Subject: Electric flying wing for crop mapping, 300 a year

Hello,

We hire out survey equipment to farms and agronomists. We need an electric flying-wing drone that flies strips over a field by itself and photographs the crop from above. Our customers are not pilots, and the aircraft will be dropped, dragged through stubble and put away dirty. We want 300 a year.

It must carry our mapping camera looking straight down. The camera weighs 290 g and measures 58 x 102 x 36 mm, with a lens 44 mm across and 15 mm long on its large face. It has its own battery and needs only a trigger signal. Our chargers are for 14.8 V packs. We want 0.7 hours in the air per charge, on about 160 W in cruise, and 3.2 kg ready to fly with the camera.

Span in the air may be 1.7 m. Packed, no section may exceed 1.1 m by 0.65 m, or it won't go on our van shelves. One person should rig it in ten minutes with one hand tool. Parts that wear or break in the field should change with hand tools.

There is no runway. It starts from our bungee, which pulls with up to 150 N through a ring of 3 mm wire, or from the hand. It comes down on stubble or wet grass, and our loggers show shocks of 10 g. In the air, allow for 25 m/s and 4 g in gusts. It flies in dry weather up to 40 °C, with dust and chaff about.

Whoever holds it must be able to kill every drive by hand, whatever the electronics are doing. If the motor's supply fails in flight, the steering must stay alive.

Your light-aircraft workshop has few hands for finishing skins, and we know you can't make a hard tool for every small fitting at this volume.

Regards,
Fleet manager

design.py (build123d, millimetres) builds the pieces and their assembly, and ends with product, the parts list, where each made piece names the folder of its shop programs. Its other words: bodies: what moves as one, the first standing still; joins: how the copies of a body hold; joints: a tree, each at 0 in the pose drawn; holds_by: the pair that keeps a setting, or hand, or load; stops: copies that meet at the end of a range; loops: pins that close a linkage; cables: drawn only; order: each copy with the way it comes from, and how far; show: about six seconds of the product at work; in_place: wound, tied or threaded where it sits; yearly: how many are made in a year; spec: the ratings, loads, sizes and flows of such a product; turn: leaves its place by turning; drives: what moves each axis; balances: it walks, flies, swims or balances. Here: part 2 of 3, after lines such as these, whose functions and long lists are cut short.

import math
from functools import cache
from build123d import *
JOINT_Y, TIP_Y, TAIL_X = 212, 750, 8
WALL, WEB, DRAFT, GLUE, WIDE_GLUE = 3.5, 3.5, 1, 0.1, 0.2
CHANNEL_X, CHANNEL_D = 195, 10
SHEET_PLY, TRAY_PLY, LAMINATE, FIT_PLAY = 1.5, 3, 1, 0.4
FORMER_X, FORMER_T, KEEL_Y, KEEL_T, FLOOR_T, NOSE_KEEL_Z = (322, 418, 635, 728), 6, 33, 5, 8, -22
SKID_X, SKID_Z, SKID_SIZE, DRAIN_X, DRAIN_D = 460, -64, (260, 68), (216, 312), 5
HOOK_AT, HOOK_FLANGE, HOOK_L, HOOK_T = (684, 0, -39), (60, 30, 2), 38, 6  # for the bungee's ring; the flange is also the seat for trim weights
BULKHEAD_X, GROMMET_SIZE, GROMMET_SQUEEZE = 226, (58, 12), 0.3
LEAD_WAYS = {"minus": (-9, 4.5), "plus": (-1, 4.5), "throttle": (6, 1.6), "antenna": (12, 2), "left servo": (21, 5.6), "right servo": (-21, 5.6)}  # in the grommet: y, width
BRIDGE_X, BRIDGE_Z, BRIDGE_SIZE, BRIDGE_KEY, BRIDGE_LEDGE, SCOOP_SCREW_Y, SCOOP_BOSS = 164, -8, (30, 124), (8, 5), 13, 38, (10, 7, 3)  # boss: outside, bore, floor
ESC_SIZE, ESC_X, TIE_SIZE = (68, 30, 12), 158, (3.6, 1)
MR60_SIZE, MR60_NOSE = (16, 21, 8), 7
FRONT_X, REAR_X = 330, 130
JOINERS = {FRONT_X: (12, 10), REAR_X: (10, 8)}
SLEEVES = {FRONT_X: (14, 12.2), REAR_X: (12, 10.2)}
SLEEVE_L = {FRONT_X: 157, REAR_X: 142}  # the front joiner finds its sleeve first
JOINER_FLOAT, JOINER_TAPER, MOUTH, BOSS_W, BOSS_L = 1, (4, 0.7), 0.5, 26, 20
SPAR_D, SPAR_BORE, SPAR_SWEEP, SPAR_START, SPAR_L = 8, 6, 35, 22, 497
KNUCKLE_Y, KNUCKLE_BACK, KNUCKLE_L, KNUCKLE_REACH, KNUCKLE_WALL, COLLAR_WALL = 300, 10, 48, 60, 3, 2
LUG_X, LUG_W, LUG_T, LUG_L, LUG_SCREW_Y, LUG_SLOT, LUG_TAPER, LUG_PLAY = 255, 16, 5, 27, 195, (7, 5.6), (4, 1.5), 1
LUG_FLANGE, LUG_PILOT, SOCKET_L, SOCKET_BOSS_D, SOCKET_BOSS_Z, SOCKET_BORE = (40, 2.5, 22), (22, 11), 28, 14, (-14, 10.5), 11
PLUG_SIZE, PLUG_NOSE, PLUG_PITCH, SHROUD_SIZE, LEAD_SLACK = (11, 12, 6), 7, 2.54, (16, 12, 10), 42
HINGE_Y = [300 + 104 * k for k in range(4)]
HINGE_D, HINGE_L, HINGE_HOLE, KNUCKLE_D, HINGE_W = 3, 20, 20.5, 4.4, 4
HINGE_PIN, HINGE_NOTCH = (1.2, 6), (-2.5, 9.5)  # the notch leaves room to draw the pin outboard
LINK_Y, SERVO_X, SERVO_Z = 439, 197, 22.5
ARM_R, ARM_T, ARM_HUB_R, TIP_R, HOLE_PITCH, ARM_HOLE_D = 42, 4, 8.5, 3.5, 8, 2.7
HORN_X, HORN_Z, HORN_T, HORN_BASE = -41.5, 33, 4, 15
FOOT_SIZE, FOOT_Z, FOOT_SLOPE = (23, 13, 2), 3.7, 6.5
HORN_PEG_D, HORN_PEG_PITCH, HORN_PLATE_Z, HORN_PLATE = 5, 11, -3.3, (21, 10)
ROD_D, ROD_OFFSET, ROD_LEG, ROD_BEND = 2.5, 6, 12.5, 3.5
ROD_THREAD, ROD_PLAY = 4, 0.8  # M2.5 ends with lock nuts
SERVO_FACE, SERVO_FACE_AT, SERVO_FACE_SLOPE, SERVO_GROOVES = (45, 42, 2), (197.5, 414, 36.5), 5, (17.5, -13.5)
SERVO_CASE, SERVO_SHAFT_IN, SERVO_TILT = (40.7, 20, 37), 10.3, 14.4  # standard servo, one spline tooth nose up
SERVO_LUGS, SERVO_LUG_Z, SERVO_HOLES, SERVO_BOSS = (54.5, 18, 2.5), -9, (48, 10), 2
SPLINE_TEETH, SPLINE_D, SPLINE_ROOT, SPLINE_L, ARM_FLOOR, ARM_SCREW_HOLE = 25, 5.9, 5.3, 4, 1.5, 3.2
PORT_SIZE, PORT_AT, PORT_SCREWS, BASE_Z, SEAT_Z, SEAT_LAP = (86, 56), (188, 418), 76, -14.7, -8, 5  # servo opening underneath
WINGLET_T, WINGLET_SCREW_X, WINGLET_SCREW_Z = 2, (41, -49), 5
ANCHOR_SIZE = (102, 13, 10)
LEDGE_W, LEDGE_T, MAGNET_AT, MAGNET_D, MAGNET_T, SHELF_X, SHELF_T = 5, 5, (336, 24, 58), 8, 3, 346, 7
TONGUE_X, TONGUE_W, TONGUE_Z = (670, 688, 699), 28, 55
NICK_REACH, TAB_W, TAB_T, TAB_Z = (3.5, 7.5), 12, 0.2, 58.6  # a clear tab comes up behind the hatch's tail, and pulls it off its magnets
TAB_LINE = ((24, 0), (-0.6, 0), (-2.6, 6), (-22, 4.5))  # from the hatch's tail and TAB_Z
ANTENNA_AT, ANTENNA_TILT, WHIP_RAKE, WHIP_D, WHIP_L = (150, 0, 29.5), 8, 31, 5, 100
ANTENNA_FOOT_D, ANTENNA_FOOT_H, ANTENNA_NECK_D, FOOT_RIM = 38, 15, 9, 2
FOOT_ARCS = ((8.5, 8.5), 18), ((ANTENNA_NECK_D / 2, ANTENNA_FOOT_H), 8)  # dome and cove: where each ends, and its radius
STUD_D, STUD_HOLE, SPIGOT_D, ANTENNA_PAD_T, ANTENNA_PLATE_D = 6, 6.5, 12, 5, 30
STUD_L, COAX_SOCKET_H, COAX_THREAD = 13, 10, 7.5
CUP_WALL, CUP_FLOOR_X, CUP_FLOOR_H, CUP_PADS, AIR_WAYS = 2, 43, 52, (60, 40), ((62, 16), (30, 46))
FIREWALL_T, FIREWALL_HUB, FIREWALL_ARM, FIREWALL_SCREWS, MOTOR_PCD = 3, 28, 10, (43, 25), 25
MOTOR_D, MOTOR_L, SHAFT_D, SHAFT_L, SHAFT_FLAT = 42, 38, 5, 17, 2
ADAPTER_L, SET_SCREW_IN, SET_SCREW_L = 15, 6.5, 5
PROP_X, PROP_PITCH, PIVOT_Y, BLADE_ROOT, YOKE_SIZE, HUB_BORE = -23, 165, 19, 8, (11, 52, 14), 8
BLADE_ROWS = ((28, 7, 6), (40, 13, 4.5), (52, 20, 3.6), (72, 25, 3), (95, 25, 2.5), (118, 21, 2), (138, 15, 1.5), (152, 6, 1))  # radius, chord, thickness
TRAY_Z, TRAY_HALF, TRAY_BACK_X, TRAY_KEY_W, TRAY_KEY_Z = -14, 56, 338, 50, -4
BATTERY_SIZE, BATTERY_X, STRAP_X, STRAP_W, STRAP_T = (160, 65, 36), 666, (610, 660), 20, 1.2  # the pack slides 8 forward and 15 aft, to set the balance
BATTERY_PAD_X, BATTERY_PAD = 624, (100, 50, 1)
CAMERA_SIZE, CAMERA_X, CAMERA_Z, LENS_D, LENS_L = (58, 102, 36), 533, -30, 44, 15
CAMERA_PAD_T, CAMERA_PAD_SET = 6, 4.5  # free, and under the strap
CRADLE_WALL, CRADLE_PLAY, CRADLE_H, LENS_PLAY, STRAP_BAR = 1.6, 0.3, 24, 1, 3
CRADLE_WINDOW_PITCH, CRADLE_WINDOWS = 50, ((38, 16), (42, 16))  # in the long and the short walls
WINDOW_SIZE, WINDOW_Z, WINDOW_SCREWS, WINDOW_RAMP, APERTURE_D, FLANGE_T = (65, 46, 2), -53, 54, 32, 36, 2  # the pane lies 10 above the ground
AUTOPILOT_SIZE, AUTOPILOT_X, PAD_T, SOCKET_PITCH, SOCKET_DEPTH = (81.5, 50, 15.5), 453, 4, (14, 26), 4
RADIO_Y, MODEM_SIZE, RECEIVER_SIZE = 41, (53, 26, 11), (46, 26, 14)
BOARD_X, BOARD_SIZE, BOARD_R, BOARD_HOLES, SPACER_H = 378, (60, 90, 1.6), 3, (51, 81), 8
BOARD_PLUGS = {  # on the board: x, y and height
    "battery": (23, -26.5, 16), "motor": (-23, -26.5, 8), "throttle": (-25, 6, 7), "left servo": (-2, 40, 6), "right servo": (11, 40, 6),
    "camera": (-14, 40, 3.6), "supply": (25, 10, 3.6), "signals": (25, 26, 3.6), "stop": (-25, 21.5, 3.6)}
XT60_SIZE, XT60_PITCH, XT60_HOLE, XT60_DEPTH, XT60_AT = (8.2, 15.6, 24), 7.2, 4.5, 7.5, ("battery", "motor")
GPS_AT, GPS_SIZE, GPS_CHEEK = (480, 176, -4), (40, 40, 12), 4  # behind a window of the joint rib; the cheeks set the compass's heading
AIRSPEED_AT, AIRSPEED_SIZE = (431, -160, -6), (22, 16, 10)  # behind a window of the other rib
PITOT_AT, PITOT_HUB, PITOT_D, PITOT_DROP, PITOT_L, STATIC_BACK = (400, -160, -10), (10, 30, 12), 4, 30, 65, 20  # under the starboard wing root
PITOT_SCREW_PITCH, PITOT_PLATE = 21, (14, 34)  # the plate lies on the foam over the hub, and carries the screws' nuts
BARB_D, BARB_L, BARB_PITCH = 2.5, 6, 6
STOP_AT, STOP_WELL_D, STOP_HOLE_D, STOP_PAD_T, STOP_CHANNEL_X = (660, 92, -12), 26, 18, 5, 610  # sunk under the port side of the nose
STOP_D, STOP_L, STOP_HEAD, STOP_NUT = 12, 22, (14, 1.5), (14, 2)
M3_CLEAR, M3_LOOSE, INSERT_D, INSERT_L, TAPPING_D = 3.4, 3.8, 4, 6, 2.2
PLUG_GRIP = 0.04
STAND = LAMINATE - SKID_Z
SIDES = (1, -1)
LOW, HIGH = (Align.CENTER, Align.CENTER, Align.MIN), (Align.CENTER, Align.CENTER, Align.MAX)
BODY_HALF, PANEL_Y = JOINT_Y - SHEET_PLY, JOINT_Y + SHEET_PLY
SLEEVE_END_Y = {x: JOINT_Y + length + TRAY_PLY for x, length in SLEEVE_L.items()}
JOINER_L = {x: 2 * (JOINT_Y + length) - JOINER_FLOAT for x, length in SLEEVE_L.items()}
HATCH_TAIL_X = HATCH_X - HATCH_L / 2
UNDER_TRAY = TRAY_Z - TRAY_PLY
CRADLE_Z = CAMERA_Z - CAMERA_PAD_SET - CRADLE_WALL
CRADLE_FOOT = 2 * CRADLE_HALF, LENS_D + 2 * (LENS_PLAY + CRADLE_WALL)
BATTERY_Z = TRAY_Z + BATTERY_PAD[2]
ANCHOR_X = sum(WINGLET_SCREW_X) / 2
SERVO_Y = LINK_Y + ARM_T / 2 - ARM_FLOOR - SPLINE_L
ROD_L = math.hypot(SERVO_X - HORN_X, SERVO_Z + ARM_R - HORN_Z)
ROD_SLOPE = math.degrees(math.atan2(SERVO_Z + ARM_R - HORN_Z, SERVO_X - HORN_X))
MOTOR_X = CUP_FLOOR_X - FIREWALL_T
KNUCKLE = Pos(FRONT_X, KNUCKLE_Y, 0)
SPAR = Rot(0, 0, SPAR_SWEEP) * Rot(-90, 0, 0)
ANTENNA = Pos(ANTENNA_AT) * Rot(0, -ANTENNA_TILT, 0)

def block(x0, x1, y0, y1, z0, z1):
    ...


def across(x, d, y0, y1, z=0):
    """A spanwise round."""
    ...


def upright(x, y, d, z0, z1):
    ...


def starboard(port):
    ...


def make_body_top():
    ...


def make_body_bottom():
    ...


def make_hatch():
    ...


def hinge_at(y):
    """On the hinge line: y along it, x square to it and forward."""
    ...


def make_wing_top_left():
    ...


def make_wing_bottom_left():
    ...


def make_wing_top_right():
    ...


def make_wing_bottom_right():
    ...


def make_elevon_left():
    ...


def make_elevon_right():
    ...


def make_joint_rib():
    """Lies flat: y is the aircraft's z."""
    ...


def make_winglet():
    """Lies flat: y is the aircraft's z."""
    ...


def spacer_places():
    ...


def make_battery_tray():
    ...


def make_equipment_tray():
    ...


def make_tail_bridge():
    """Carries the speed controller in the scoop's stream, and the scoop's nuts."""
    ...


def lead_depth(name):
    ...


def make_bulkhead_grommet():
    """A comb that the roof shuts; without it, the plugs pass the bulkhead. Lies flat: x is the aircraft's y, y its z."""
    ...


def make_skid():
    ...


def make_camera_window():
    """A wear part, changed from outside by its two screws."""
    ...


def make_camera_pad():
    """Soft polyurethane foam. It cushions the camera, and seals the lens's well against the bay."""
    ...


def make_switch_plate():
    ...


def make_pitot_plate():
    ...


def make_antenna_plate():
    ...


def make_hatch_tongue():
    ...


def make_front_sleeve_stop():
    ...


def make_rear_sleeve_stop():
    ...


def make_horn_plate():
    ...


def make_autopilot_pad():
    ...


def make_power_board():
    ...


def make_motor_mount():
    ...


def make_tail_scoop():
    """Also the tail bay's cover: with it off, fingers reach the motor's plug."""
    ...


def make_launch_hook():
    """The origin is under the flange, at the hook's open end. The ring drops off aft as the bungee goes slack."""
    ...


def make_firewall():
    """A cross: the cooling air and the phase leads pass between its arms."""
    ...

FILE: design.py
def make_spar_knuckle():
    collar, socket = SLEEVES[FRONT_X][0] + 2 * WIDE_GLUE, SPAR_D + 2 * WIDE_GLUE
    tip = (SPAR * Pos(0, 0, KNUCKLE_REACH)).position
    with BuildPart() as part:
        add(across(0, collar + 2 * COLLAR_WALL, -KNUCKLE_BACK, KNUCKLE_L - KNUCKLE_BACK))
        with Locations(SPAR):
            Cylinder(socket / 2 + KNUCKLE_WALL, KNUCKLE_REACH, align=LOW)
        with BuildSketch():
            Polygon((0, 0), (0, KNUCKLE_L - KNUCKLE_BACK - 2), (0.92 * tip.X, 0.92 * tip.Y), align=None)
        extrude(amount=KNUCKLE_WALL / 2, both=True)
        with Locations(Pos(0, -KNUCKLE_BACK, 0) * Rot(90, 0, 0)):
            CounterSinkHole(collar / 2, collar / 2 + 1, KNUCKLE_L + 1, counter_sink_angle=60)
        with Locations(SPAR * Pos(0, 0, KNUCKLE_REACH)):
            CounterSinkHole(socket / 2, socket / 2 + 1, KNUCKLE_REACH - SPAR_START, counter_sink_angle=60)
    return part.part


def make_wing_lug():
    """The origin is on the inner face of the panel's rib, whose window takes the pilot."""
    taper_l, taper_in = LUG_TAPER
    with BuildPart() as part:
        for y, less in ((0, 0), (LUG_L - taper_l, 0), (LUG_L, taper_in)):
            with BuildSketch(Plane.XZ.offset(y)):
                Rectangle(LUG_W - 2 * less, LUG_T - 2 * less)
        loft(ruled=True)
        with BuildSketch():
            with Locations((0, LUG_SCREW_Y - PANEL_Y)):
                SlotOverall(*LUG_SLOT)
        extrude(amount=LUG_T, both=True, mode=Mode.SUBTRACT)
        with BuildSketch(Plane.XZ):
            RectangleRounded(*LUG_PILOT, 1)
        extrude(amount=SHEET_PLY - WIDE_GLUE)
        with BuildSketch(Plane.XZ):
            RectangleRounded(LUG_FLANGE[0], LUG_FLANGE[2], 4)
        extrude(amount=-LUG_FLANGE[1])
    return part.part


def make_lug_socket():
    """The origin is on the inner face of the body's rib, whose window takes the pilot. The screw's head clamps the lug to the slot's roof."""
    screw_y = LUG_SCREW_Y - BODY_HALF
    with BuildPart() as part:
        with BuildSketch(Plane.XZ):
            RectangleRounded(LUG_FLANGE[0], LUG_FLANGE[2], 4)
        extrude(amount=LUG_FLANGE[1])
        with BuildSketch(Plane.XZ.offset(WIDE_GLUE - SHEET_PLY)):
            RectangleRounded(*LUG_PILOT, 1)
        extrude(amount=SOCKET_L)
        add(upright(0, screw_y, SOCKET_BOSS_D, *SOCKET_BOSS_Z))
        with BuildSketch(Plane.XZ):
            with Locations((0, LUG_T / 2)):
                Rectangle(LUG_W + 2 * LUG_PLAY, LUG_T + LUG_PLAY, align=(Align.CENTER, Align.MAX))
        extrude(amount=SOCKET_L, both=True, mode=Mode.SUBTRACT)
        add(upright(0, screw_y, SOCKET_BORE, SOCKET_BOSS_Z[0], 0), mode=Mode.SUBTRACT)
        with Locations((0, screw_y, SOCKET_BOSS_Z[1])):
            CounterBoreHole(2.75, 3, INSERT_L)
    return part.part


def make_tip_anchor():
    """The origin is on the tip's face."""
    length, depth, height = ANCHOR_SIZE
    with BuildPart() as part:
        add(block(-length / 2, length / 2, -depth, 0, 0, height))
        add(block(12 - length / 2, length / 2 - 12, -depth, -1.5, 1.5, height), mode=Mode.SUBTRACT)
        for x in WINGLET_SCREW_X:
            add(across(x - ANCHOR_X, INSERT_D, -depth, 0, WINGLET_SCREW_Z), mode=Mode.SUBTRACT)
    return part.part


def servo_at(s):
    """The servo on that side: z along its shaft, x along its case."""
    return Pos(SERVO_X, s * SERVO_Y, SERVO_Z) * Rot(0, -SERVO_TILT, 0) * Rot(-90 * s, 0, 0)


SERVO_MIDDLE = SERVO_SHAFT_IN - SERVO_CASE[0] / 2
SERVO_SCREWS = [(SERVO_MIDDLE + i * SERVO_HOLES[0] / 2, j * SERVO_HOLES[1] / 2) for i in SIDES for j in SIDES]
BASE_T = 1.5


@cache
def make_servo_frame_left():
    lugs = Plane(servo_at(1)).offset(SERVO_LUG_Z - SERVO_LUGS[2])
    face = Pos(SERVO_FACE_AT) * Rot(0, -SERVO_FACE_SLOPE, 0)
    back, front, floor = SERVO_X - 42, SERVO_X + 24, BASE_Z + BASE_T
    with BuildPart() as part:
        with BuildSketch(Plane.XZ.offset(-lugs.origin.Y)):
            Polygon((back, floor), (front, floor), (front, SERVO_Z + 15), (SERVO_X - 19, SERVO_Z + 11.5), (SERVO_X - 19, SERVO_Z), (back, SERVO_Z - 3), align=None)
            Polygon((back + 9, floor + 3), (front - 8, floor + 3), (front - 8, SERVO_Z - 12), (back + 9, SERVO_Z - 23), align=None, mode=Mode.SUBTRACT)
        extrude(amount=4, dir=(0, -1, 0))
        with BuildSketch(lugs):
            with Locations((SERVO_MIDDLE, 0)):
                Rectangle(*SERVO_LUGS[:2])
        extrude(amount=-8)
        with BuildSketch(lugs):
            with Locations((SERVO_MIDDLE, 0)):
                Rectangle(SERVO_CASE[0] + 0.6, SERVO_CASE[1] + 0.6)
            with Locations(*SERVO_SCREWS):
                Circle(0.4 * TAPPING_D)
        extrude(amount=-8, mode=Mode.SUBTRACT)
        with Locations(face):
            Box(*SERVO_FACE, align=HIGH)
            with Locations(*[(x, 0, 0) for x in SERVO_GROOVES]):
                Box(0.8, SERVO_FACE[1], 0.4, align=HIGH, mode=Mode.SUBTRACT)
        with BuildSketch(Plane.XY.offset(BASE_Z)):
            with Locations(PORT_AT):
                RectangleRounded(PORT_SIZE[0] - 0.6, PORT_SIZE[1] - 0.6, 4)
                with GridLocations(PORT_SCREWS, 0, 2, 1):
                    Circle(M3_LOOSE / 2, mode=Mode.SUBTRACT)
        extrude(amount=BASE_T)
    return part.part


def make_servo_frame_right():
    return starboard(make_servo_frame_left())


def make_servo_seat():
    """The origin is the middle of the opening, on the foam's pad."""
    drop = SEAT_Z - BASE_Z - BASE_T
    with BuildPart() as part:
        with BuildSketch():
            RectangleRounded(PORT_SIZE[0] + 2 * SEAT_LAP, PORT_SIZE[1] + 2 * SEAT_LAP, 6)
            RectangleRounded(*PORT_SIZE, 4, mode=Mode.SUBTRACT)
        extrude(amount=BASE_T)
        with BuildSketch():
            with GridLocations(PORT_SCREWS + 6, 0, 2, 1):
                Rectangle(14, 16)
        extrude(amount=4)
        with BuildSketch():
            with GridLocations(PORT_SCREWS + 0.8, 0, 2, 1):
                Rectangle(8.8, 16)
        extrude(amount=-drop)
        with GridLocations(PORT_SCREWS, 0, 2, 1):
            Hole(INSERT_D / 2)
    return part.part


def spline_points(grow=0):
    """The 25-tooth spline of a standard servo."""
    steps = [(k * math.pi / SPLINE_TEETH, (SPLINE_ROOT if k % 2 else SPLINE_D) / 2 + grow) for k in range(2 * SPLINE_TEETH)]
    return [(r * math.cos(a), r * math.sin(a)) for a, r in steps]


def taper(base_r, length):
    """The outline of an arm along x: two rounds and their tangents."""
    lean = math.asin((base_r - TIP_R) / length)
    with BuildSketch() as outline:
        Circle(base_r)
        with Locations((length, 0)):
            Circle(TIP_R)
        side = [(x + r * math.sin(lean), r * math.cos(lean)) for x, r in ((0, base_r), (length, TIP_R))]
        Polygon(*[(x, -y) for x, y in side], *side[::-1], align=None)
    return outline.sketch


def make_servo_arm():
    """The origin is on the outer face. The floor of the spline's socket seats on the shaft's end, which keeps the arm clear of the case."""
    with BuildPart() as part:
        with BuildSketch():
            add(taper(ARM_HUB_R, ARM_R))
        extrude(amount=ARM_T)
        with BuildSketch(Plane.XY.offset(ARM_FLOOR)):
            Polygon(*spline_points(), align=None)
        extrude(amount=ARM_T, mode=Mode.SUBTRACT)
        Hole(ARM_SCREW_HOLE / 2)
        with Locations(*[(ARM_R - k * HOLE_PITCH, 0) for k in range(3)]):
            Hole(ARM_HOLE_D / 2)
    return part.part


def make_horn():
    """The origin is on the elevon's chord plane, under the holes."""
    foot = Pos(0, 0, FOOT_Z) * Rot(0, -FOOT_SLOPE, 0)
    with BuildPart() as part:
        with BuildSketch(Plane.XZ):
            with Locations((0, FOOT_Z)):
                add(taper(HORN_BASE / 2, HORN_Z - FOOT_Z), rotation=90)
        extrude(amount=HORN_T / 2, both=True)
        split(bisect_by=Plane(foot).offset(1))
        with Locations(foot):
            Box(*FOOT_SIZE, align=LOW)
        with Locations((0, 0, HORN_PLATE_Z)), GridLocations(HORN_PEG_PITCH, 0, 2, 1):
            Cylinder(HORN_PEG_D / 2, FOOT_Z - HORN_PLATE_Z + 1, align=LOW)
            Cylinder(0.4 * TAPPING_D, 6.5, align=LOW, mode=Mode.SUBTRACT)
        for s in SIDES:  # flared, so that the rod can rock as the swept hinge turns
            with Locations(*[Pos(0, s * HORN_T / 2, HORN_Z - k * HOLE_PITCH) * Rot(-90 * s, 0, 0) for k in range(3)]):
                CounterSinkHole((ROD_D + 0.3) / 2, ROD_D / 2 + 0.7, HORN_T, counter_sink_angle=36)
    return part.part


def make_pushrod():
    """From the horn's hole along x to the arm's; both legs point to -y."""
    tip = ROD_OFFSET - ROD_LEG
    with BuildPart() as part:
        with BuildLine():
            FilletPolyline((0, tip), (0, ROD_OFFSET), (ROD_L, ROD_OFFSET), (ROD_L, tip), radius=ROD_BEND)
        with BuildSketch(Plane.XZ.offset(-tip)):
            Circle(ROD_D / 2)
        sweep()
    return part.part


def make_antenna_foot():
    """Its spigot passes through the foam and bears on the plate, so that the whip can be tightened."""
    rim, ((knee, dome), (neck, cove)) = (ANTENNA_FOOT_D / 2, FOOT_RIM), FOOT_ARCS
    with BuildPart() as part:
        with BuildSketch(Plane.XZ):
            with BuildLine():
                Polyline(neck, (STUD_HOLE / 2, ANTENNA_FOOT_H), (STUD_HOLE / 2, -ANTENNA_PAD_T), (SPIGOT_D / 2, -ANTENNA_PAD_T), (SPIGOT_D / 2, 0), (ANTENNA_FOOT_D / 2, 0), rim)
                RadiusArc(rim, knee, -dome)
                RadiusArc(knee, neck, cove)
            make_face()
        revolve(axis=Axis.Z)
    return part.part


STRAP_SLOT_Y = CAMERA_SIZE[1] / 2 + CRADLE_PLAY + CRADLE_WALL
STRAP_BAR_Y = STRAP_SLOT_Y + STRAP_T + FIT_PLAY


def make_camera_cradle():
    """The origin is under the camera's body, on the lens axis. The floor stops the camera before its lens meets the well's flange or the pane."""
    inside = CAMERA_SIZE[0] + 2 * CRADLE_PLAY, CAMERA_SIZE[1] + 2 * CRADLE_PLAY
    floor, foot = CRADLE_Z - CAMERA_Z, WINDOW_Z - CAMERA_Z
    with BuildPart() as part:
        with BuildSketch(Plane.XY.offset(floor)):
            RectangleRounded(inside[0] + 2 * CRADLE_WALL, inside[1] + 2 * CRADLE_WALL, 4)
        extrude(amount=CRADLE_H - floor)
        with BuildSketch(Plane.XY.offset(CRADLE_H)):
            RectangleRounded(STRAP_W + 10, 2 * (STRAP_BAR_Y + STRAP_BAR), 3)
            with GridLocations(0, STRAP_SLOT_Y + STRAP_BAR_Y, 1, 2):
                Rectangle(STRAP_W + 2, STRAP_BAR_Y - STRAP_SLOT_Y, mode=Mode.SUBTRACT)
        extrude(amount=-STRAP_BAR)
        with BuildSketch(Plane.XY.offset(foot)):
            Circle(CRADLE_FOOT[1] / 2)
            SlotOverall(CRADLE_FOOT[0] - 1, 2 * INSERT_D + 2)
        extrude(amount=floor - foot)
        with BuildSketch(Plane.XY.offset(foot)):
            SlotOverall(CRADLE_FOOT[0] - 1, CRADLE_FOOT[1])
        extrude(amount=FLANGE_T)
        with BuildSketch(Plane.XY.offset(-CAMERA_PAD_SET)):
            RectangleRounded(*inside, 2.5)
        extrude(amount=50, mode=Mode.SUBTRACT)
        chamfer(part.faces().sort_by(Axis.Z)[-1].inner_wires().sort_by(SortBy.LENGTH)[-1].edges(), 0.8)
        Cylinder(LENS_D / 2 + LENS_PLAY, -foot - FLANGE_T, align=HIGH, mode=Mode.SUBTRACT)
        Hole(APERTURE_D / 2)
        with Locations((0, 0, foot)), GridLocations(WINDOW_SCREWS, 0, 2, 1):
            Cylinder(INSERT_D / 2, INSERT_L + 2, align=LOW, mode=Mode.SUBTRACT)
        with BuildSketch(Plane.YZ):
            with Locations((0, CRADLE_H / 2 - 3)), GridLocations(CRADLE_WINDOW_PITCH, 0, 2, 1):
                RectangleRounded(*CRADLE_WINDOWS[0], 5)
        extrude(amount=40, both=True, mode=Mode.SUBTRACT)
        with BuildSketch(Plane.XZ):
            with Locations((0, CRADLE_H / 2 - 3)):
                RectangleRounded(*CRADLE_WINDOWS[1], 5)
        extrude(amount=60, both=True, mode=Mode.SUBTRACT)
    return part.part


# ---------------------------------------------------------------- bought parts

def tube(d, bore, length, mouth=0, taper=None):
    """With a lead-in at both ends: mouth in the bore, or taper (length, depth) outside."""
    (run, depth), inner, outer = taper or (0, 0), bore / 2, d / 2
    end = [(inner, mouth), (inner + mouth, 0), (outer - depth, 0), (outer, run)]
    with BuildPart() as part:
        with BuildSketch(Plane.XZ):
            Polygon(*dict.fromkeys(end + [(r, length - z) for r, z in end[::-1]]), align=None)
        revolve(axis=Axis.Z)
    return part.part


def screw(d, length, head_d, head_h, key=0, point=0):
    """A round-headed screw with a hexagon socket of size key, or a cross recess."""
    with BuildPart() as part:
        with BuildSketch(Plane.XZ):
            with BuildLine():
                end = [(0.2, -length), (d / 2, point - length)] if point else [(0.38 * d, -length), (d / 2, 0.12 * d - length)]
                rim = (head_d / 2, head_h * (0.15 if key else 0.45))
                Polyline((0.24 * head_d, head_h), (0, head_h), (0, -length), *end, (d / 2, 0), (head_d / 2, 0), rim)
                RadiusArc(rim, (0.24 * head_d, head_h), -0.45 * head_d)
            make_face()
        revolve(axis=Axis.Z)
        with BuildSketch(Plane.XY.offset(head_h)):
            if key:
                RegularPolygon(key / 2, 6, major_radius=False)
            else:
                Rectangle(0.45 * head_d, 0.2 * d)
                Rectangle(0.2 * d, 0.45 * head_d)
        extrude(amount=-0.6 * head_h, mode=Mode.SUBTRACT)
    return part.part


def set_screw(d, length, key):
    with BuildPart() as part:
        Cylinder(d / 2, length, align=HIGH)
        chamfer(part.edges().group_by(Axis.Z)[0], 0.12 * d)
        with BuildSketch():
            RegularPolygon(key / 2, 6, major_radius=False)
        extrude(amount=-0.4 * length, mode=Mode.SUBTRACT)
    return part.part


def nut(d, flats, height):
    with BuildPart() as part:
        with BuildSketch():
            RegularPolygon(flats / 2, 6, major_radius=False)
            Circle(d / 2, mode=Mode.SUBTRACT)
        extrude(amount=height)
    return part.part


def insert(d):
    with BuildPart() as part:
        Cylinder((d + 1) / 2, INSERT_L, align=HIGH)
        Hole(d / 2)
    return part.part


def disc(d, height, edge):
    with BuildPart() as part:
        Cylinder(d / 2, height, align=LOW)
        chamfer(part.edges().filter_by(GeomType.CIRCLE), edge)
    return part.part


def case(size, radius=2):
    with BuildPart() as part:
        with BuildSketch():
            RectangleRounded(*size[:2], radius)
        extrude(amount=size[2])
        fillet(part.edges().group_by(Axis.Z)[-1], radius / 2)
    return part.part


def make_servo_case():
    with BuildPart() as part:
        with BuildSketch(Plane.XY.offset(-SERVO_BOSS)):
            with Locations((SERVO_MIDDLE, 0)):
                RectangleRounded(*SERVO_CASE[:2], 1.5)
        extrude(amount=-SERVO_CASE[2])
        with BuildSketch(Plane.XY.offset(SERVO_LUG_Z)):
            with Locations((SERVO_MIDDLE, 0)):
                RectangleRounded(*SERVO_LUGS[:2], 1.5)
            with Locations(*SERVO_SCREWS):
                Circle(1.3, mode=Mode.SUBTRACT)
        extrude(amount=-SERVO_LUGS[2])
        Cylinder(6.5, SERVO_BOSS, align=HIGH)
        Cylinder(3.03, 10, align=HIGH, mode=Mode.SUBTRACT)
    return part.part


def make_servo_output():
    with BuildPart() as part:
        with BuildSketch(Plane.XY.offset(0.2)):
            Polygon(*spline_points(), align=None)
        extrude(amount=SPLINE_L - 0.2)
        with Locations((0, 0, 0.2)):
            Cylinder(3, 10.1, align=HIGH)
        with Locations((0, 0, SPLINE_L)):
            Hole(1.5, 8)
    return part.part


def make_hinge_fork():
    with BuildPart() as part:
        add(across(0, KNUCKLE_D, -HINGE_W / 2, HINGE_W / 2))
        add(block(0, KNUCKLE_D, -HINGE_W / 2, HINGE_W / 2, -HINGE_D / 2, HINGE_D / 2))
        with Locations(Rot(0, 90, 0)):
            Cylinder(HINGE_D / 2, HINGE_L, align=LOW)
        Box(KNUCKLE_D + 0.8, 1.7, 10, mode=Mode.SUBTRACT)
        add(across(0, HINGE_PIN[0] - PLUG_GRIP, -HINGE_W, HINGE_W), mode=Mode.SUBTRACT)
    return part.part


def make_hinge_tongue():
    with BuildPart() as part:
        add(across(0, KNUCKLE_D, -0.8, 0.8))
        add(block(-4, 0, -0.8, 0.8, -1.2, 1.2))
        with Locations(Rot(0, -90, 0) * Pos(0, 0, 3)):
            Cylinder(HINGE_D / 2, HINGE_L - 3, align=LOW)
        add(across(0, 1.26, -1, 1), mode=Mode.SUBTRACT)
    return part.part


def make_hinge_pin():
    """Its outboard end stands out of the fork, for pliers."""
    with BuildPart() as part:
        add(across(0, HINGE_PIN[0], -HINGE_W / 2, HINGE_PIN[1] - HINGE_W / 2))
    return part.part


def keyed(width, height):
    """The section of a plug's nose; two cut corners key it."""
    with BuildSketch() as outline:
        Rectangle(width, height)
        chamfer(outline.vertices().group_by(Axis.Y)[0], height / 4)
    return outline.sketch


def make_wing_plug():
    """On the panel's flying lead; it faces -y at the origin."""
    width, length, height = PLUG_SIZE
    with BuildPart() as part:
        add(block(-width / 2, width / 2, 0, length, -height / 2, height / 2))
        extrude(Plane.XZ * keyed(width - 1 + PLUG_GRIP, height - 1 + PLUG_GRIP), PLUG_NOSE - 0.5, dir=(0, -1, 0))
        chamfer(part.faces().sort_by(Axis.Y)[0].edges(), 0.6)
    return part.part


def make_wing_receptacle():
    """Its shroud fills the window of the body's rib; it faces -y at the origin."""
    width, length, height = SHROUD_SIZE
    with BuildPart() as part:
        add(block(-width / 2, width / 2, 0, length, -height / 2, height / 2))
        add(block(-width / 2 - 3, width / 2 + 3, SHEET_PLY, SHEET_PLY + 1.5, -height / 2 - 2, height / 2 + 2))
        extrude(Plane.XZ * keyed(PLUG_SIZE[0] - 1, PLUG_SIZE[2] - 1), PLUG_NOSE, dir=(0, 1, 0), mode=Mode.SUBTRACT)
    return part.part


def make_motor_plug():
    """MR60: it faces +x at the origin."""
    length, width, height = MR60_SIZE
    with BuildPart() as part:
        add(block(-length, 0, -width / 2, width / 2, -height / 2, height / 2))
        extrude(Plane.YZ * keyed(width - 2 + PLUG_GRIP, height - 2 + PLUG_GRIP), MR60_NOSE - 0.5, dir=(1, 0, 0))
        chamfer(part.faces().sort_by(Axis.X)[-1].edges(), 0.6)
    return part.part


def make_pitot_tube():
    """The origin is on top of the hub. The mouth takes the total pressure, a ring of holes the static, each to its own barb."""
    with BuildPart() as part:
        with BuildLine(Plane.XZ):
            FilletPolyline((0, 0), (0, -PITOT_DROP), (PITOT_L, -PITOT_DROP), radius=2 * PITOT_D)
        with BuildSketch():
            Circle(PITOT_D / 2)
        sweep()
        fillet(part.edges().filter_by(GeomType.CIRCLE).sort_by(Axis.X)[-1], 1.2)
        Box(*PITOT_HUB, align=HIGH)
        with GridLocations(0, PITOT_SCREW_PITCH, 1, 2):
            Hole(M3_CLEAR / 2)
        with GridLocations(0, BARB_PITCH, 1, 2):
            Cylinder(BARB_D / 2, BARB_L, align=LOW)
        with Locations(Pos(PITOT_L, 0, -PITOT_DROP) * Rot(0, 90, 0)):
            Hole(0.6, STATIC_BACK - 5)
        with Locations(*[Pos(PITOT_L - STATIC_BACK, 0, -PITOT_DROP) * Rot(90 * k, 0, 0) * Pos(0, 0, PITOT_D / 2) for k in range(4)]):
            Hole(0.4, 0.8)
    return part.part


def make_stop_switch():
    """The origin is under the head; the button faces +z."""
    with BuildPart() as part:
        Cylinder(STOP_HEAD[0] / 2, STOP_HEAD[1], align=LOW)
        chamfer(part.edges().group_by(Axis.Z)[-1], 0.6)
        Cylinder(STOP_D / 2, STOP_L, align=HIGH)
        with Locations((0, 0, STOP_HEAD[1])):
            Cylinder(4.5, 1, align=LOW)
    return part.part


def make_tee_nut():
    """The origin is under the flange."""
    with BuildPart() as part:
        Cylinder(5, 0.8, align=LOW)
        Cylinder(INSERT_D / 2, TRAY_PLY - 0.3, align=HIGH)
        Hole(1.5)
    return part.part


def make_hatch_tab():
    with BuildPart() as part:
        with BuildSketch(Plane.XZ):
            with BuildLine():
                Polyline(*[(x, z - TAB_T / 2) for x, z in TAB_LINE])
                offset(amount=TAB_T / 2)
            make_face()
        extrude(amount=TAB_W / 2, both=True)
    return part.part


def make_whip():
    knee = ANTENNA_FOOT_H + 2
    with BuildPart() as part:
        with Locations((0, 0, ANTENNA_FOOT_H)):
            Cylinder(STUD_D / 2, ANTENNA_FOOT_H + STUD_L, align=HIGH)
            Cone(ANTENNA_NECK_D / 2, WHIP_D / 2 + 0.8, 3.5, align=LOW)
        with Locations(Pos(0, 0, knee) * Rot(0, ANTENNA_TILT - WHIP_RAKE, 0)):
            Cylinder(WHIP_D / 2, WHIP_L, align=LOW)
        fillet(part.edges().filter_by(GeomType.CIRCLE).sort_by(Axis.Z)[-1], 1.5)
    return part.part


def make_motor_stator():
    """The origin is on the base; the shaft points to +z."""
    with BuildPart() as part:
        Cylinder(MOTOR_D / 2, 6, align=LOW)
        Cylinder(7, MOTOR_L - 4, align=LOW)
        with BuildSketch(Plane.XY.offset(10)):
            Circle(10)
            with PolarLocations(13, 12):
                Rectangle(8.4, 4.2)
        extrude(amount=21)
        Hole(SHAFT_D / 2 + 0.02)
        with PolarLocations(MOTOR_PCD / 2, 4, 45):
            Cylinder(1.5, 6, align=LOW, mode=Mode.SUBTRACT)
        with PolarLocations(17, 3, 90, 270):
            Cylinder(2.5, 6, align=LOW, mode=Mode.SUBTRACT)
    return part.part


def make_motor_rotor():
    with BuildPart() as part:
        with Locations((0, 0, MOTOR_L)):
            Cylinder(MOTOR_D / 2, MOTOR_L - 7, align=HIGH)
        chamfer(part.edges().group_by(Axis.Z)[-1], 2)
        Cylinder(17.8, MOTOR_L - 3.9, align=LOW, mode=Mode.SUBTRACT)
        with PolarLocations(12.5, 6):
            Hole(3.5)
        with Locations((0, 0, -1.6)):
            Cylinder(SHAFT_D / 2, MOTOR_L + SHAFT_L + 1.6, align=LOW)
            Cylinder(4, 1.5, align=LOW)
        add(block(SHAFT_FLAT, SHAFT_D, -SHAFT_D, SHAFT_D, MOTOR_L + 5, MOTOR_L + SHAFT_L), mode=Mode.SUBTRACT)
    return part.part


def make_adapter():
    """The origin is on the face that drives the yoke."""
    with BuildPart() as part:
        Cone(6, 9, ADAPTER_L, align=HIGH)
        Cylinder(HUB_BORE / 2, YOKE_SIZE[0] + 9, align=LOW)
        with Locations((0, 0, -1)):
            Cylinder(SHAFT_D / 2 + 0.01, ADAPTER_L, align=HIGH, mode=Mode.SUBTRACT)
        with Locations(Pos(0, 0, -SET_SCREW_IN) * Rot(0, 90, 0)):
            Cylinder(1.5, 10, align=LOW, mode=Mode.SUBTRACT)
    return part.part


def make_spinner_nut():
    with BuildPart() as part:
        with BuildSketch(Plane.XZ):
            with BuildLine():
                Polyline((0, 18), (0, 11), (HUB_BORE / 2, 11), (HUB_BORE / 2, 0), (8, 0), (8, 4))
                RadiusArc((8, 4), (0, 18), -17)
            make_face()
        revolve(axis=Axis.Z)
        add(across(0, 2.5, -10, 10, 13.5), mode=Mode.SUBTRACT)
    return part.part


def make_yoke():
    """The floor of each fork stops its blade open, the end wall stops it folded."""
    thickness, length, height = YOKE_SIZE
    room = BLADE_ROOT / 2 + 0.05
    with BuildPart() as part:
        Box(thickness, length, height)
        chamfer(part.edges().filter_by(Axis.X), 1.5)
        for s in SIDES:
            add(block(-thickness, room, s * (PIVOT_Y - room), s * length, -room, room), mode=Mode.SUBTRACT)
            add(upright(0, s * PIVOT_Y, 3.1, -height, height), mode=Mode.SUBTRACT)
        with Locations(Rot(0, 90, 0)):
            Hole(HUB_BORE / 2 + 0.03)
    return part.part


def make_blade():
    """The origin is the pivot; the blade runs along y and moves toward -z, so that its drag tightens the spinner nut."""
    with BuildPart() as part:
        for radius, chord, thickness in BLADE_ROWS:
            with BuildSketch(Plane.XZ.offset(PIVOT_Y - radius)):
                Ellipse(chord / 2, thickness / 2, rotation=math.degrees(math.atan2(PROP_PITCH, math.tau * radius)) - 90)
        loft()
        Cylinder(BLADE_ROOT / 2, BLADE_ROOT)
        add(block(-BLADE_ROOT / 2, BLADE_ROOT / 2, 0, 10.5, -BLADE_ROOT / 2, BLADE_ROOT / 2))
        Hole(1.53)
    return part.part


def make_camera():
    with BuildPart() as part:
        add(case(CAMERA_SIZE, 3))
        Cylinder(LENS_D / 2, LENS_L, align=HIGH)
        with Locations((0, 0, -LENS_L)):
            Cylinder(12, 1.5, align=LOW, mode=Mode.SUBTRACT)
    return part.part


def make_battery():
    length, width, height = BATTERY_SIZE
    with BuildPart() as part:
        add(case(BATTERY_SIZE, 4))
        with Locations((-length / 2, width / 4, 3 * height / 4)):  # balance socket, JST-XH of five poles
            Box(12, 15, 6, mode=Mode.SUBTRACT)
    return part.part


def make_autopilot():
    length, width, height = AUTOPILOT_SIZE
    with BuildPart() as part:
        add(case(AUTOPILOT_SIZE, 6))
        with Locations((0, 0, height)), GridLocations(*SOCKET_PITCH, 4, 2):
            Box(4, 11, SOCKET_DEPTH, align=HIGH, mode=Mode.SUBTRACT)
        with Locations((-length / 2, 0, height / 2)):
            Box(8, width - 14, 8, mode=Mode.SUBTRACT)
    return part.part


def make_esc():
    length, _, height = ESC_SIZE
    with BuildPart() as part:
        add(case(ESC_SIZE, 3))
        with Locations((0, 0, height)), GridLocations(0, 3.6, 1, 7):
            Box(length - 22, 1.8, 3, align=HIGH, mode=Mode.SUBTRACT)
        extrude(Pos(-length / 2, 0, height / 2) * (Plane.YZ * keyed(MR60_SIZE[1] - 2, MR60_SIZE[2] - 2)), MR60_NOSE, dir=(1, 0, 0), mode=Mode.SUBTRACT)
    return part.part


def xt60(wall):
    """The section of an XT60 connector; the two cut corners key it."""
    with BuildSketch() as outline:
        Rectangle(XT60_SIZE[0] - 2 * wall, XT60_SIZE[1] - 2 * wall)
        chamfer(outline.vertices().group_by(Axis.Y)[0], 2.4 - wall / 2)
    return outline.sketch


def xt60_half(name, on_board):
    """Faces +z at the origin. The live half of each pair is the female one, whose contacts are covered."""
    height = BOARD_PLUGS[name][2] if on_board else XT60_SIZE[2] - BOARD_PLUGS[name][2]
    with BuildPart() as part:
        extrude(xt60(0), -height)
        if on_board == (name == "battery"):
            extrude(xt60(1), -XT60_DEPTH, mode=Mode.SUBTRACT)
        else:
            extrude(xt60(1 - PLUG_GRIP / 2), XT60_DEPTH - 0.5)
        if on_board:
            with Locations((0, 0, -height)), GridLocations(0, XT60_PITCH, 1, 2):
                Cylinder(XT60_HOLE / 2 - 0.1, 3, align=HIGH)
    return part.part


def make_antenna_socket():
    with BuildPart() as part:
        with BuildSketch():
            RegularPolygon(5, 6, major_radius=False)
        extrude(amount=COAX_SOCKET_H)
        Cylinder(STUD_D / 2, COAX_THREAD, align=LOW, mode=Mode.SUBTRACT)
    return part.part


def band(across_y, height, width, thickness):
    """A strap or tie round a section that stands on z = 0."""
    with BuildPart() as part:
        with BuildSketch(Plane.YZ):
            with Locations((0, height / 2)):
                RectangleRounded(across_y + 2 * thickness, height + 2 * thickness, thickness)
                Rectangle(across_y, height, mode=Mode.SUBTRACT)
        extrude(amount=width / 2, both=True)
    return part.part


def make_camera_strap():
    """Over the camera's back, with an eye round each of the cradle's bars."""
    rise, inner = CAMERA_SIZE[2] - CRADLE_H + STRAP_BAR, STRAP_BAR_Y - STRAP_T
    with BuildPart() as part:
        with Locations((0, 0, CRADLE_H - STRAP_BAR)):
            add(band(2 * inner, rise, STRAP_W, STRAP_T))
            Box(STRAP_W, 2 * inner, 2 * STRAP_T, align=HIGH, mode=Mode.SUBTRACT)
            with GridLocations(0, 2 * STRAP_BAR_Y + STRAP_BAR, 1, 2):
                add(band(STRAP_BAR, STRAP_BAR, STRAP_W, STRAP_T))
    return part.part


# ---------------------------------------------------------------- assembly

def at(x=0, y=0, z=0):
    """A place on the aircraft as it stands on its skid."""
    return Pos(x, y, z + STAND)


def point(x, y, z):
    return [x, y, z + STAND]


def flip(s):
    """Turns a port piece that is alike above and below over to starboard."""
    return Rot(0 if s > 0 else 180, 0, 0)


def about(s):
    """Turns a port piece that is alike fore and aft round to starboard."""
    return Rot(0, 0, 0 if s > 0 else 180)


def outboard(s):
    return Rot(-90 * s, 0, 0)


def standing(y, thickness):
    """A flat piece stood upright, its middle at y."""
    return at(0, y + thickness / 2) * Rot(90, 0, 0)


def rod_at(s):
    return at(HORN_X, s * LINK_Y, HORN_Z) * Rot(0, -ROD_SLOPE, 0) * flip(s)


def socket_top(name):
    x, y, height = BOARD_PLUGS[name]
    return BOARD_X + x, y, BOARD_Z + BOARD_SIZE[2] + height


FORWARD, AFT, DOWN = Rot(0, 90, 0), Rot(0, -90, 0), Rot(180, 0, 0)
FIREWALL_HOLES = [(i * FIREWALL_SCREWS[0] / 2, j * FIREWALL_SCREWS[1] / 2) for i in SIDES for j in SIDES]

MOTOR_HOLES = [(i * MOTOR_PCD / math.sqrt(8), j * MOTOR_PCD / math.sqrt(8)) for i in SIDES for j in SIDES]
BOARD_Z, ESC_Z = TRAY_Z + SPACER_H, BRIDGE_Z - ESC_SIZE[2] / 2
ARM_TURN = Rot(0, -90, 0)

if __name__ == "__main__":
    rib, winglet, knuckle, lug, socket, anchor = make_joint_rib(), make_winglet(), make_spar_knuckle(), make_wing_lug(), make_lug_socket(), make_tip_anchor()
    seat, arm, horn, horn_plate, rod = make_servo_seat(), make_servo_arm(), make_horn(), make_horn_plate(), make_pushrod()
    servo_case, servo_output, fork, tongue, hinge_pin, blade = make_servo_case(), make_servo_output(), make_hinge_fork(), make_hinge_tongue(), make_hinge_pin(), make_blade()
    front_sleeve, rear_sleeve = [tube(*SLEEVES[x], SLEEVE_L[x], MOUTH) for x in (FRONT_X, REAR_X)]
    front_stop, rear_stop, spar = make_front_sleeve_stop(), make_rear_sleeve_stop(), tube(SPAR_D, SPAR_BORE, SPAR_L)
    plug, receptacle, rod_nut, magnet = make_wing_plug(), make_wing_receptacle(), nut(ROD_D, 5, 2.75), disc(MAGNET_D, MAGNET_T, 0.15)
    tee_nut, spacer, washer = make_tee_nut(), nut(3, 5.5, SPACER_H), tube(7, 3.2, 0.5)
    strap = band(BATTERY_SIZE[1], BATTERY_Z + BATTERY_SIZE[2] - UNDER_TRAY, STRAP_W, STRAP_T)
    m3x6, m3x8, pivot, m5x12 = screw(3, 6, 5.7, 1.65, key=2), screw(3, 8, 5.7, 1.65, key=2), screw(3, 20, 5.7, 1.65, key=2), screw(5, 12, 9.5, 3.7)
    servo_screw, horn_screw = screw(TAPPING_D, 9.5, 4.2, 1.8, point=1.8), screw(TAPPING_D, 6.5, 4.2, 1.8, point=1.8)
    m3_insert, m5_insert, lock_nut = insert(3), insert(5), nut(3, 5.5, 4)
    motor = at(MOTOR_X) * AFT
    assembly = Compound(children=[
        at() * make_body_bottom(),  # Body bottom-1
        at() * make_body_top(),  # Body top-1
        at() * make_hatch(),  # Hatch-1
        at((TONGUE_X[0] + TONGUE_X[2]) / 2, 0, TONGUE_Z - SHEET_PLY) * make_hatch_tongue(),  # Hatch tongue-1
        at() * make_wing_top_left(),  # Wing top left-1
        at() * make_wing_top_right(),  # Wing top right-1
        at() * make_wing_bottom_left(),  # Wing bottom left-1
        at() * make_wing_bottom_right(),  # Wing bottom right-1
        at() * make_elevon_left(),  # Elevon left-1
        at() * make_elevon_right(),  # Elevon right-1
        *[standing(s * (JOINT_Y + k * SHEET_PLY / 2), SHEET_PLY) * rib for k in SIDES for s in SIDES],  # Joint rib
        *[standing(s * (TIP_Y + WINGLET_T / 2), WINGLET_T) * winglet for s in SIDES],  # Winglet
        *[at(ANCHOR_X, s * TIP_Y) * about(s) * anchor for s in SIDES],  # Tip anchor
        *[at(x, s * TIP_Y, WINGLET_SCREW_Z) * outboard(s) * m3_insert for s in SIDES for x in WINGLET_SCREW_X],  # Tip insert
        *[at(x, s * (TIP_Y + WINGLET_T), WINGLET_SCREW_Z) * outboard(s) * m3x8 for s in SIDES for x in WINGLET_SCREW_X],  # Winglet screw
        at(FRONT_X, -JOINT_Y) * outboard(1) * tube(*SLEEVES[FRONT_X], 2 * JOINT_Y, MOUTH),  # Front body sleeve-1
        at(REAR_X, -JOINT_Y) * outboard(1) * tube(*SLEEVES[REAR_X], 2 * JOINT_Y, MOUTH),  # Rear body sleeve-1
        at(FRONT_X, -JOINER_L[FRONT_X] / 2) * outboard(1) * tube(*JOINERS[FRONT_X], JOINER_L[FRONT_X], taper=JOINER_TAPER),  # Front joiner-1
        at(REAR_X, -JOINER_L[REAR_X] / 2) * outboard(1) * tube(*JOINERS[REAR_X], JOINER_L[REAR_X], taper=JOINER_TAPER),  # Rear joiner-1
        *[at(FRONT_X, s * JOINT_Y) * outboard(s) * front_sleeve for s in SIDES],  # Front wing sleeve
        *[at(REAR_X, s * JOINT_Y) * outboard(s) * rear_sleeve for s in SIDES],  # Rear wing sleeve
        *[at(FRONT_X, s * SLEEVE_END_Y[FRONT_X]) * outboard(-s) * front_stop for s in SIDES],  # Front sleeve stop
        *[at(REAR_X, s * SLEEVE_END_Y[REAR_X]) * outboard(-s) * rear_stop for s in SIDES],  # Rear sleeve stop
        *[at() * flip(s) * KNUCKLE * knuckle for s in SIDES],  # Spar knuckle
        *[at() * flip(s) * KNUCKLE * SPAR * Pos(0, 0, SPAR_START) * spar for s in SIDES],  # Spar
        *[at(LUG_X, s * PANEL_Y) * about(s) * lug for s in SIDES],  # Wing lug
        *[at(LUG_X, s * BODY_HALF) * about(s) * socket for s in SIDES],  # Lug socket
        *[at(LUG_X, s * LUG_SCREW_Y, SOCKET_BOSS_Z[1]) * m5_insert for s in SIDES],  # Lug insert
        *[at(LUG_X, s * LUG_SCREW_Y, -LUG_T / 2) * DOWN * m5x12 for s in SIDES],  # Wing screw
        *[at(CHANNEL_X, s * JOINT_Y) * about(s) * plug for s in SIDES],  # Wing plug
        *[at(CHANNEL_X, s * JOINT_Y) * about(-s) * receptacle for s in SIDES],  # Wing receptacle
        *[at(PORT_AT[0], s * PORT_AT[1], SEAT_Z) * seat for s in SIDES],  # Servo seat
        *[at(PORT_AT[0] + k * PORT_SCREWS / 2, s * PORT_AT[1], BASE_Z + BASE_T) * DOWN * m3_insert for s in SIDES for k in SIDES],  # Seat insert
        *[at(PORT_AT[0] + k * PORT_SCREWS / 2, s * PORT_AT[1], BASE_Z) * DOWN * m3x8 for s in SIDES for k in SIDES],  # Frame screw
        at() * make_servo_frame_left(),  # Servo frame left-1
        at() * make_servo_frame_right(),  # Servo frame right-1
        *[at() * servo_at(s) * servo_case for s in SIDES],  # Servo case
        *[at() * servo_at(s) * Pos(u, v, SERVO_LUG_Z) * servo_screw for s in SIDES for u, v in SERVO_SCREWS],  # Servo screw
        *[at(SERVO_X, s * SERVO_Y, SERVO_Z) * ARM_TURN * outboard(s) * servo_output for s in SIDES],  # Servo output
        *[at(SERVO_X, s * (LINK_Y + ARM_T / 2), SERVO_Z) * ARM_TURN * outboard(-s) * arm for s in SIDES],  # Servo arm
        *[at(SERVO_X, s * (LINK_Y + ARM_T / 2), SERVO_Z) * outboard(s) * washer for s in SIDES],  # Arm washer
        *[at(SERVO_X, s * (LINK_Y + ARM_T / 2 + 0.5), SERVO_Z) * outboard(s) * m3x6 for s in SIDES],  # Arm screw
        *[rod_at(s) * rod for s in SIDES],  # Pushrod
        *[rod_at(s) * Pos(x, -ARM_T / 2 - ROD_PLAY, 0) * outboard(-1) * rod_nut for s in SIDES for x in (0, ROD_L)],  # Rod nut
        *[at(HORN_X, s * LINK_Y) * horn for s in SIDES],  # Horn
        *[at(HORN_X, s * LINK_Y, HORN_PLATE_Z - LAMINATE) * horn_plate for s in SIDES],  # Horn plate
        *[at(HORN_X + k * HORN_PEG_PITCH / 2, s * LINK_Y, HORN_PLATE_Z - LAMINATE) * DOWN * horn_screw for s in SIDES for k in SIDES],  # Horn screw
        *[at() * flip(s) * hinge_at(y) * fork for s in SIDES for y in HINGE_Y],  # Hinge fork
        *[at() * flip(s) * hinge_at(y) * tongue for s in SIDES for y in HINGE_Y],  # Hinge tongue
        *[at() * flip(s) * hinge_at(y) * hinge_pin for s in SIDES for y in HINGE_Y],  # Hinge pin
        at() * make_motor_mount(),  # Motor mount-1
        *[at(CUP_FLOOR_X, y, z) * AFT * m3_insert for y, z in FIREWALL_HOLES],  # Mount insert
        at(MOTOR_X) * Plane.YZ.location * make_firewall(),  # Firewall-1
        *[at(MOTOR_X, y, z) * AFT * m3x8 for y, z in FIREWALL_HOLES],  # Firewall screw
        *[at(CUP_FLOOR_X, y, z) * FORWARD * m3x8 for y, z in MOTOR_HOLES],  # Motor screw, thread lock
        motor * make_motor_stator(),  # Motor stator-1
        motor * make_motor_rotor(),  # Motor rotor-1
        at(PROP_X + YOKE_SIZE[0] / 2) * AFT * make_adapter(),  # Propeller adapter-1
        at(PROP_X + YOKE_SIZE[0] / 2 + SET_SCREW_IN, 0, SHAFT_FLAT + SET_SCREW_L) * set_screw(3, SET_SCREW_L, 1.5),  # Set screw, thread lock-1
        at(PROP_X) * make_yoke(),  # Propeller yoke-1
        at(PROP_X - YOKE_SIZE[0] / 2) * AFT * make_spinner_nut(),  # Spinner nut-1
        *[at(PROP_X) * flip(s) * Pos(0, PIVOT_Y, 0) * blade for s in SIDES],  # Propeller blade
        *[at(PROP_X) * flip(s) * Pos(0, PIVOT_Y, YOKE_SIZE[2] / 2) * pivot for s in SIDES],  # Pivot screw
        *[at(PROP_X) * flip(s) * Pos(0, PIVOT_Y, -YOKE_SIZE[2] / 2) * DOWN * lock_nut for s in SIDES],  # Pivot nut
        at() * ANTENNA * make_antenna_foot(),  # Antenna foot-1
        at() * ANTENNA * make_whip(),  # Antenna-1
        at() * ANTENNA * Pos(0, 0, -ANTENNA_PAD_T) * DOWN * make_antenna_plate(),  # Antenna plate-1
        at() * ANTENNA * Pos(0, 0, -ANTENNA_PAD_T - SHEET_PLY) * DOWN * make_antenna_socket(),  # Antenna socket-1
        *[at(MAGNET_AT[0], s * MAGNET_AT[1], MAGNET_AT[2] - k * MAGNET_T) * magnet for k in (1, 0) for s in SIDES],  # Magnet
        at(HATCH_TAIL_X, 0, TAB_Z) * make_hatch_tab(),  # Hatch tab-1
        at(SKID_X, 0, -STAND) * make_skid(),  # Skid-1
        at(*HOOK_AT) * make_launch_hook(),  # Launch hook-1
        at(*PITOT_AT) * make_pitot_tube(),  # Pitot tube-1
        at(*PITOT_AT[:2], AIRSPEED_AT[2]) * make_pitot_plate(),  # Pitot plate-1
        *[at(PITOT_AT[0], PITOT_AT[1] + s * PITOT_SCREW_PITCH / 2, PITOT_AT[2] - PITOT_HUB[2]) * DOWN * pivot for s in SIDES],  # Pitot screw
        at(*STOP_AT) * DOWN * make_switch_plate(),  # Switch plate-1
        at(*STOP_AT) * DOWN * Pos(0, 0, SHEET_PLY) * make_stop_switch(),  # Stop switch-1
        at(*STOP_AT) * nut(STOP_D, *STOP_NUT),  # Switch nut-1
        at(z=UNDER_TRAY) * make_battery_tray(),  # Battery tray-1
        at(z=UNDER_TRAY) * make_equipment_tray(),  # Equipment tray-1
        at(BATTERY_PAD_X, 0, TRAY_Z) * case(BATTERY_PAD, 1),  # Battery pad-1
        at(BATTERY_X, 0, BATTERY_Z) * make_battery(),  # Battery-1
        *[at(x, 0, UNDER_TRAY) * strap for x in STRAP_X],  # Battery strap
        at(CAMERA_X, 0, CAMERA_Z) * make_camera_cradle(),  # Camera cradle-1
        at(CAMERA_X, 0, CAMERA_Z - CAMERA_PAD_SET) * make_camera_pad(),  # Camera pad-1
        at(CAMERA_X, 0, CAMERA_Z) * make_camera(),  # Camera-1
        at(CAMERA_X, 0, CAMERA_Z) * make_camera_strap(),  # Camera strap-1
        at(CAMERA_X, 0, WINDOW_Z) * DOWN * make_camera_window(),  # Camera window-1
        *[at(CAMERA_X + k * WINDOW_SCREWS / 2, 0, WINDOW_Z) * DOWN * m3_insert for k in SIDES],  # Window insert
        *[at(CAMERA_X + k * WINDOW_SCREWS / 2, 0, WINDOW_Z - WINDOW_SIZE[2]) * DOWN * m3x8 for k in SIDES],  # Window screw
        *[at(x, y, TRAY_Z) * spacer for x, y in spacer_places()],  # Board spacer
        *[at(x, y, UNDER_TRAY) * DOWN * m3x6 for x, y in spacer_places()],  # Tray screw
        at(BOARD_X, 0, BOARD_Z) * make_power_board(),  # Power board-1
        *[at(x, y, BOARD_Z + BOARD_SIZE[2]) * m3x6 for x, y in spacer_places()],  # Board screw
        at(*socket_top("battery")) * xt60_half("battery", True),  # Power socket-1
        at(*socket_top("battery")) * Rot(0, 180, 0) * xt60_half("battery", False),  # Power plug-1
        at(*socket_top("motor")) * xt60_half("motor", True),  # Output socket-1
        at(*socket_top("motor")) * Rot(0, 180, 0) * xt60_half("motor", False),  # Output plug-1
        at(AUTOPILOT_X, 0, TRAY_Z) * make_autopilot_pad(),  # Autopilot pad-1
        at(AUTOPILOT_X, 0, TRAY_Z + PAD_T) * make_autopilot(),  # Autopilot-1
        at(AUTOPILOT_X, RADIO_Y, TRAY_Z) * case(MODEM_SIZE),  # Telemetry modem-1
        at(AUTOPILOT_X, -RADIO_Y, TRAY_Z) * case(RECEIVER_SIZE),  # Receiver-1
        at(*GPS_AT) * case(GPS_SIZE),  # GPS receiver-1
        at(*AIRSPEED_AT) * case(AIRSPEED_SIZE),  # Airspeed sensor-1
        at(BULKHEAD_X - FORMER_T / 2) * Plane.YZ.location * make_bulkhead_grommet(),  # Bulkhead grommet-1
        at(BRIDGE_X, 0, BRIDGE_Z) * make_tail_bridge(),  # Tail bridge-1
        at(ESC_X, 0, BRIDGE_Z) * DOWN * make_esc(),  # Speed controller-1
        at(BRIDGE_X, 0, BRIDGE_Z - ESC_SIZE[2]) * band(ESC_SIZE[1], ESC_SIZE[2] + TRAY_PLY, *TIE_SIZE),  # Cable tie-1
        at(ESC_X - ESC_SIZE[0] / 2, 0, ESC_Z) * DOWN * make_motor_plug(),  # Motor plug-1
        at() * make_tail_scoop(),  # Tail scoop-1
        *[at(x, y + s * reach, z + TRAY_PLY) * tee_nut for x, y, z, reach in ((BRIDGE_X, 0, BRIDGE_Z, SCOOP_SCREW_Y), (*PITOT_AT[:2], AIRSPEED_AT[2], PITOT_SCREW_PITCH / 2)) for s in SIDES],  # Tee nut
        *[at(BRIDGE_X, s * SCOOP_SCREW_Y, BRIDGE_Z - SCOOP_BOSS[2]) * DOWN * m3x8 for s in SIDES],  # Scoop screw
    ])


# ---------------------------------------------------------------- product

def copies(name, *numbers):
    return [f"{name}-{n}" for n in numbers]


def share(name, n, each):
    """The copies that belong to side n (1 port, 2 starboard), which has that many each."""
    return copies(name, *range(each * (n - 1) + 1, each * n + 1))


def put(names, way=None, travel=40):
    names = [names] if isinstance(names, str) else names
    return {"put": names, "from": list(way), "travel": travel} if way else {"put": names}


def group(name, *steps):
    return {"group": name, "steps": list(steps)}


def way(place, axis=(0, 0, 1)):
    return list((Location((0, 0, 0), place.orientation) * Pos(axis)).position)


def made(folder, material, finish, **more):
    return {"folder": folder, "material": material, "finish": finish, **more}


def bought(name, finish, grams, material=None, **more):
    return {"bought": name, "finish": finish, "grams": grams, **({"material": material} if material else {}), **more}


def thread(d, pitch, start, end, male=False):
    return {"male": male, "d": d, "pitch": pitch, "from": list(start), "to": list(end)}


def carbon(d, bore, length, ends=""):
    return bought(f"carbon tube {d} x {bore} x {length}{ends}", "black plastic", round(math.pi / 4 * (d * d - bore * bore) * length * 1.5e-3, 1), "carbon fibre")


def cable(d, finish, *corners):
    """A lead in straight runs, each corner rounded to four diameters."""
    corners = [Vector(point(*corner)) for corner in corners]
    runs = [(b - a).normalized() for a, b in zip(corners, corners[1:])]
    through = [(corners[0], runs[0])]
    for corner, before, after in zip(corners[1:], runs, runs[1:]):
        reach = 4 * d * math.tan(math.radians(before.get_angle(after)) / 2)
        through += [(corner - before * reach, before), (corner + after * reach, after)]
    through.append((corners[-1], runs[-1]))
    return {"d": d, "finish": finish, "through": [["frame", [round(v, 2) for v in place], [round(v, 3) for v in run]] for place, run in through]}


def from_board(name, top, pole=0):
    """A lead's first corners: from a plug on the power board straight up to z = top."""
    x, y, z = socket_top(name)
    return (x, y + pole, BOARD_Z + BOARD_SIZE[2] + XT60_SIZE[2] if pole else z), (x, y + pole, top)


def from_autopilot(column, s, top):
    """Likewise from one of the autopilot's sockets."""
    x, y = AUTOPILOT_X + (column - 1.5) * SOCKET_PITCH[0], s * SOCKET_PITCH[1] / 2
    return (x, y, TRAY_Z + PAD_T + AUTOPILOT_SIZE[2] - SOCKET_DEPTH), (x, y, top)


def to_tail(name, top, core=0):
    """A lead's corners from over the front sleeve down through its way in the bulkhead's grommet."""
    y, z = LEAD_WAYS[name][0] + core, -lead_depth(name) / 2
    return (FRONT_X - 20, y, top), (BULKHEAD_X + 24, y, z), (BULKHEAD_X - 10, y, z)


def to_controller(name, top):
    y, front = LEAD_WAYS[name][0], ESC_X + ESC_SIZE[0] / 2
    return *to_tail(name, top), (front + 7, y, ESC_Z), (front, y, ESC_Z)
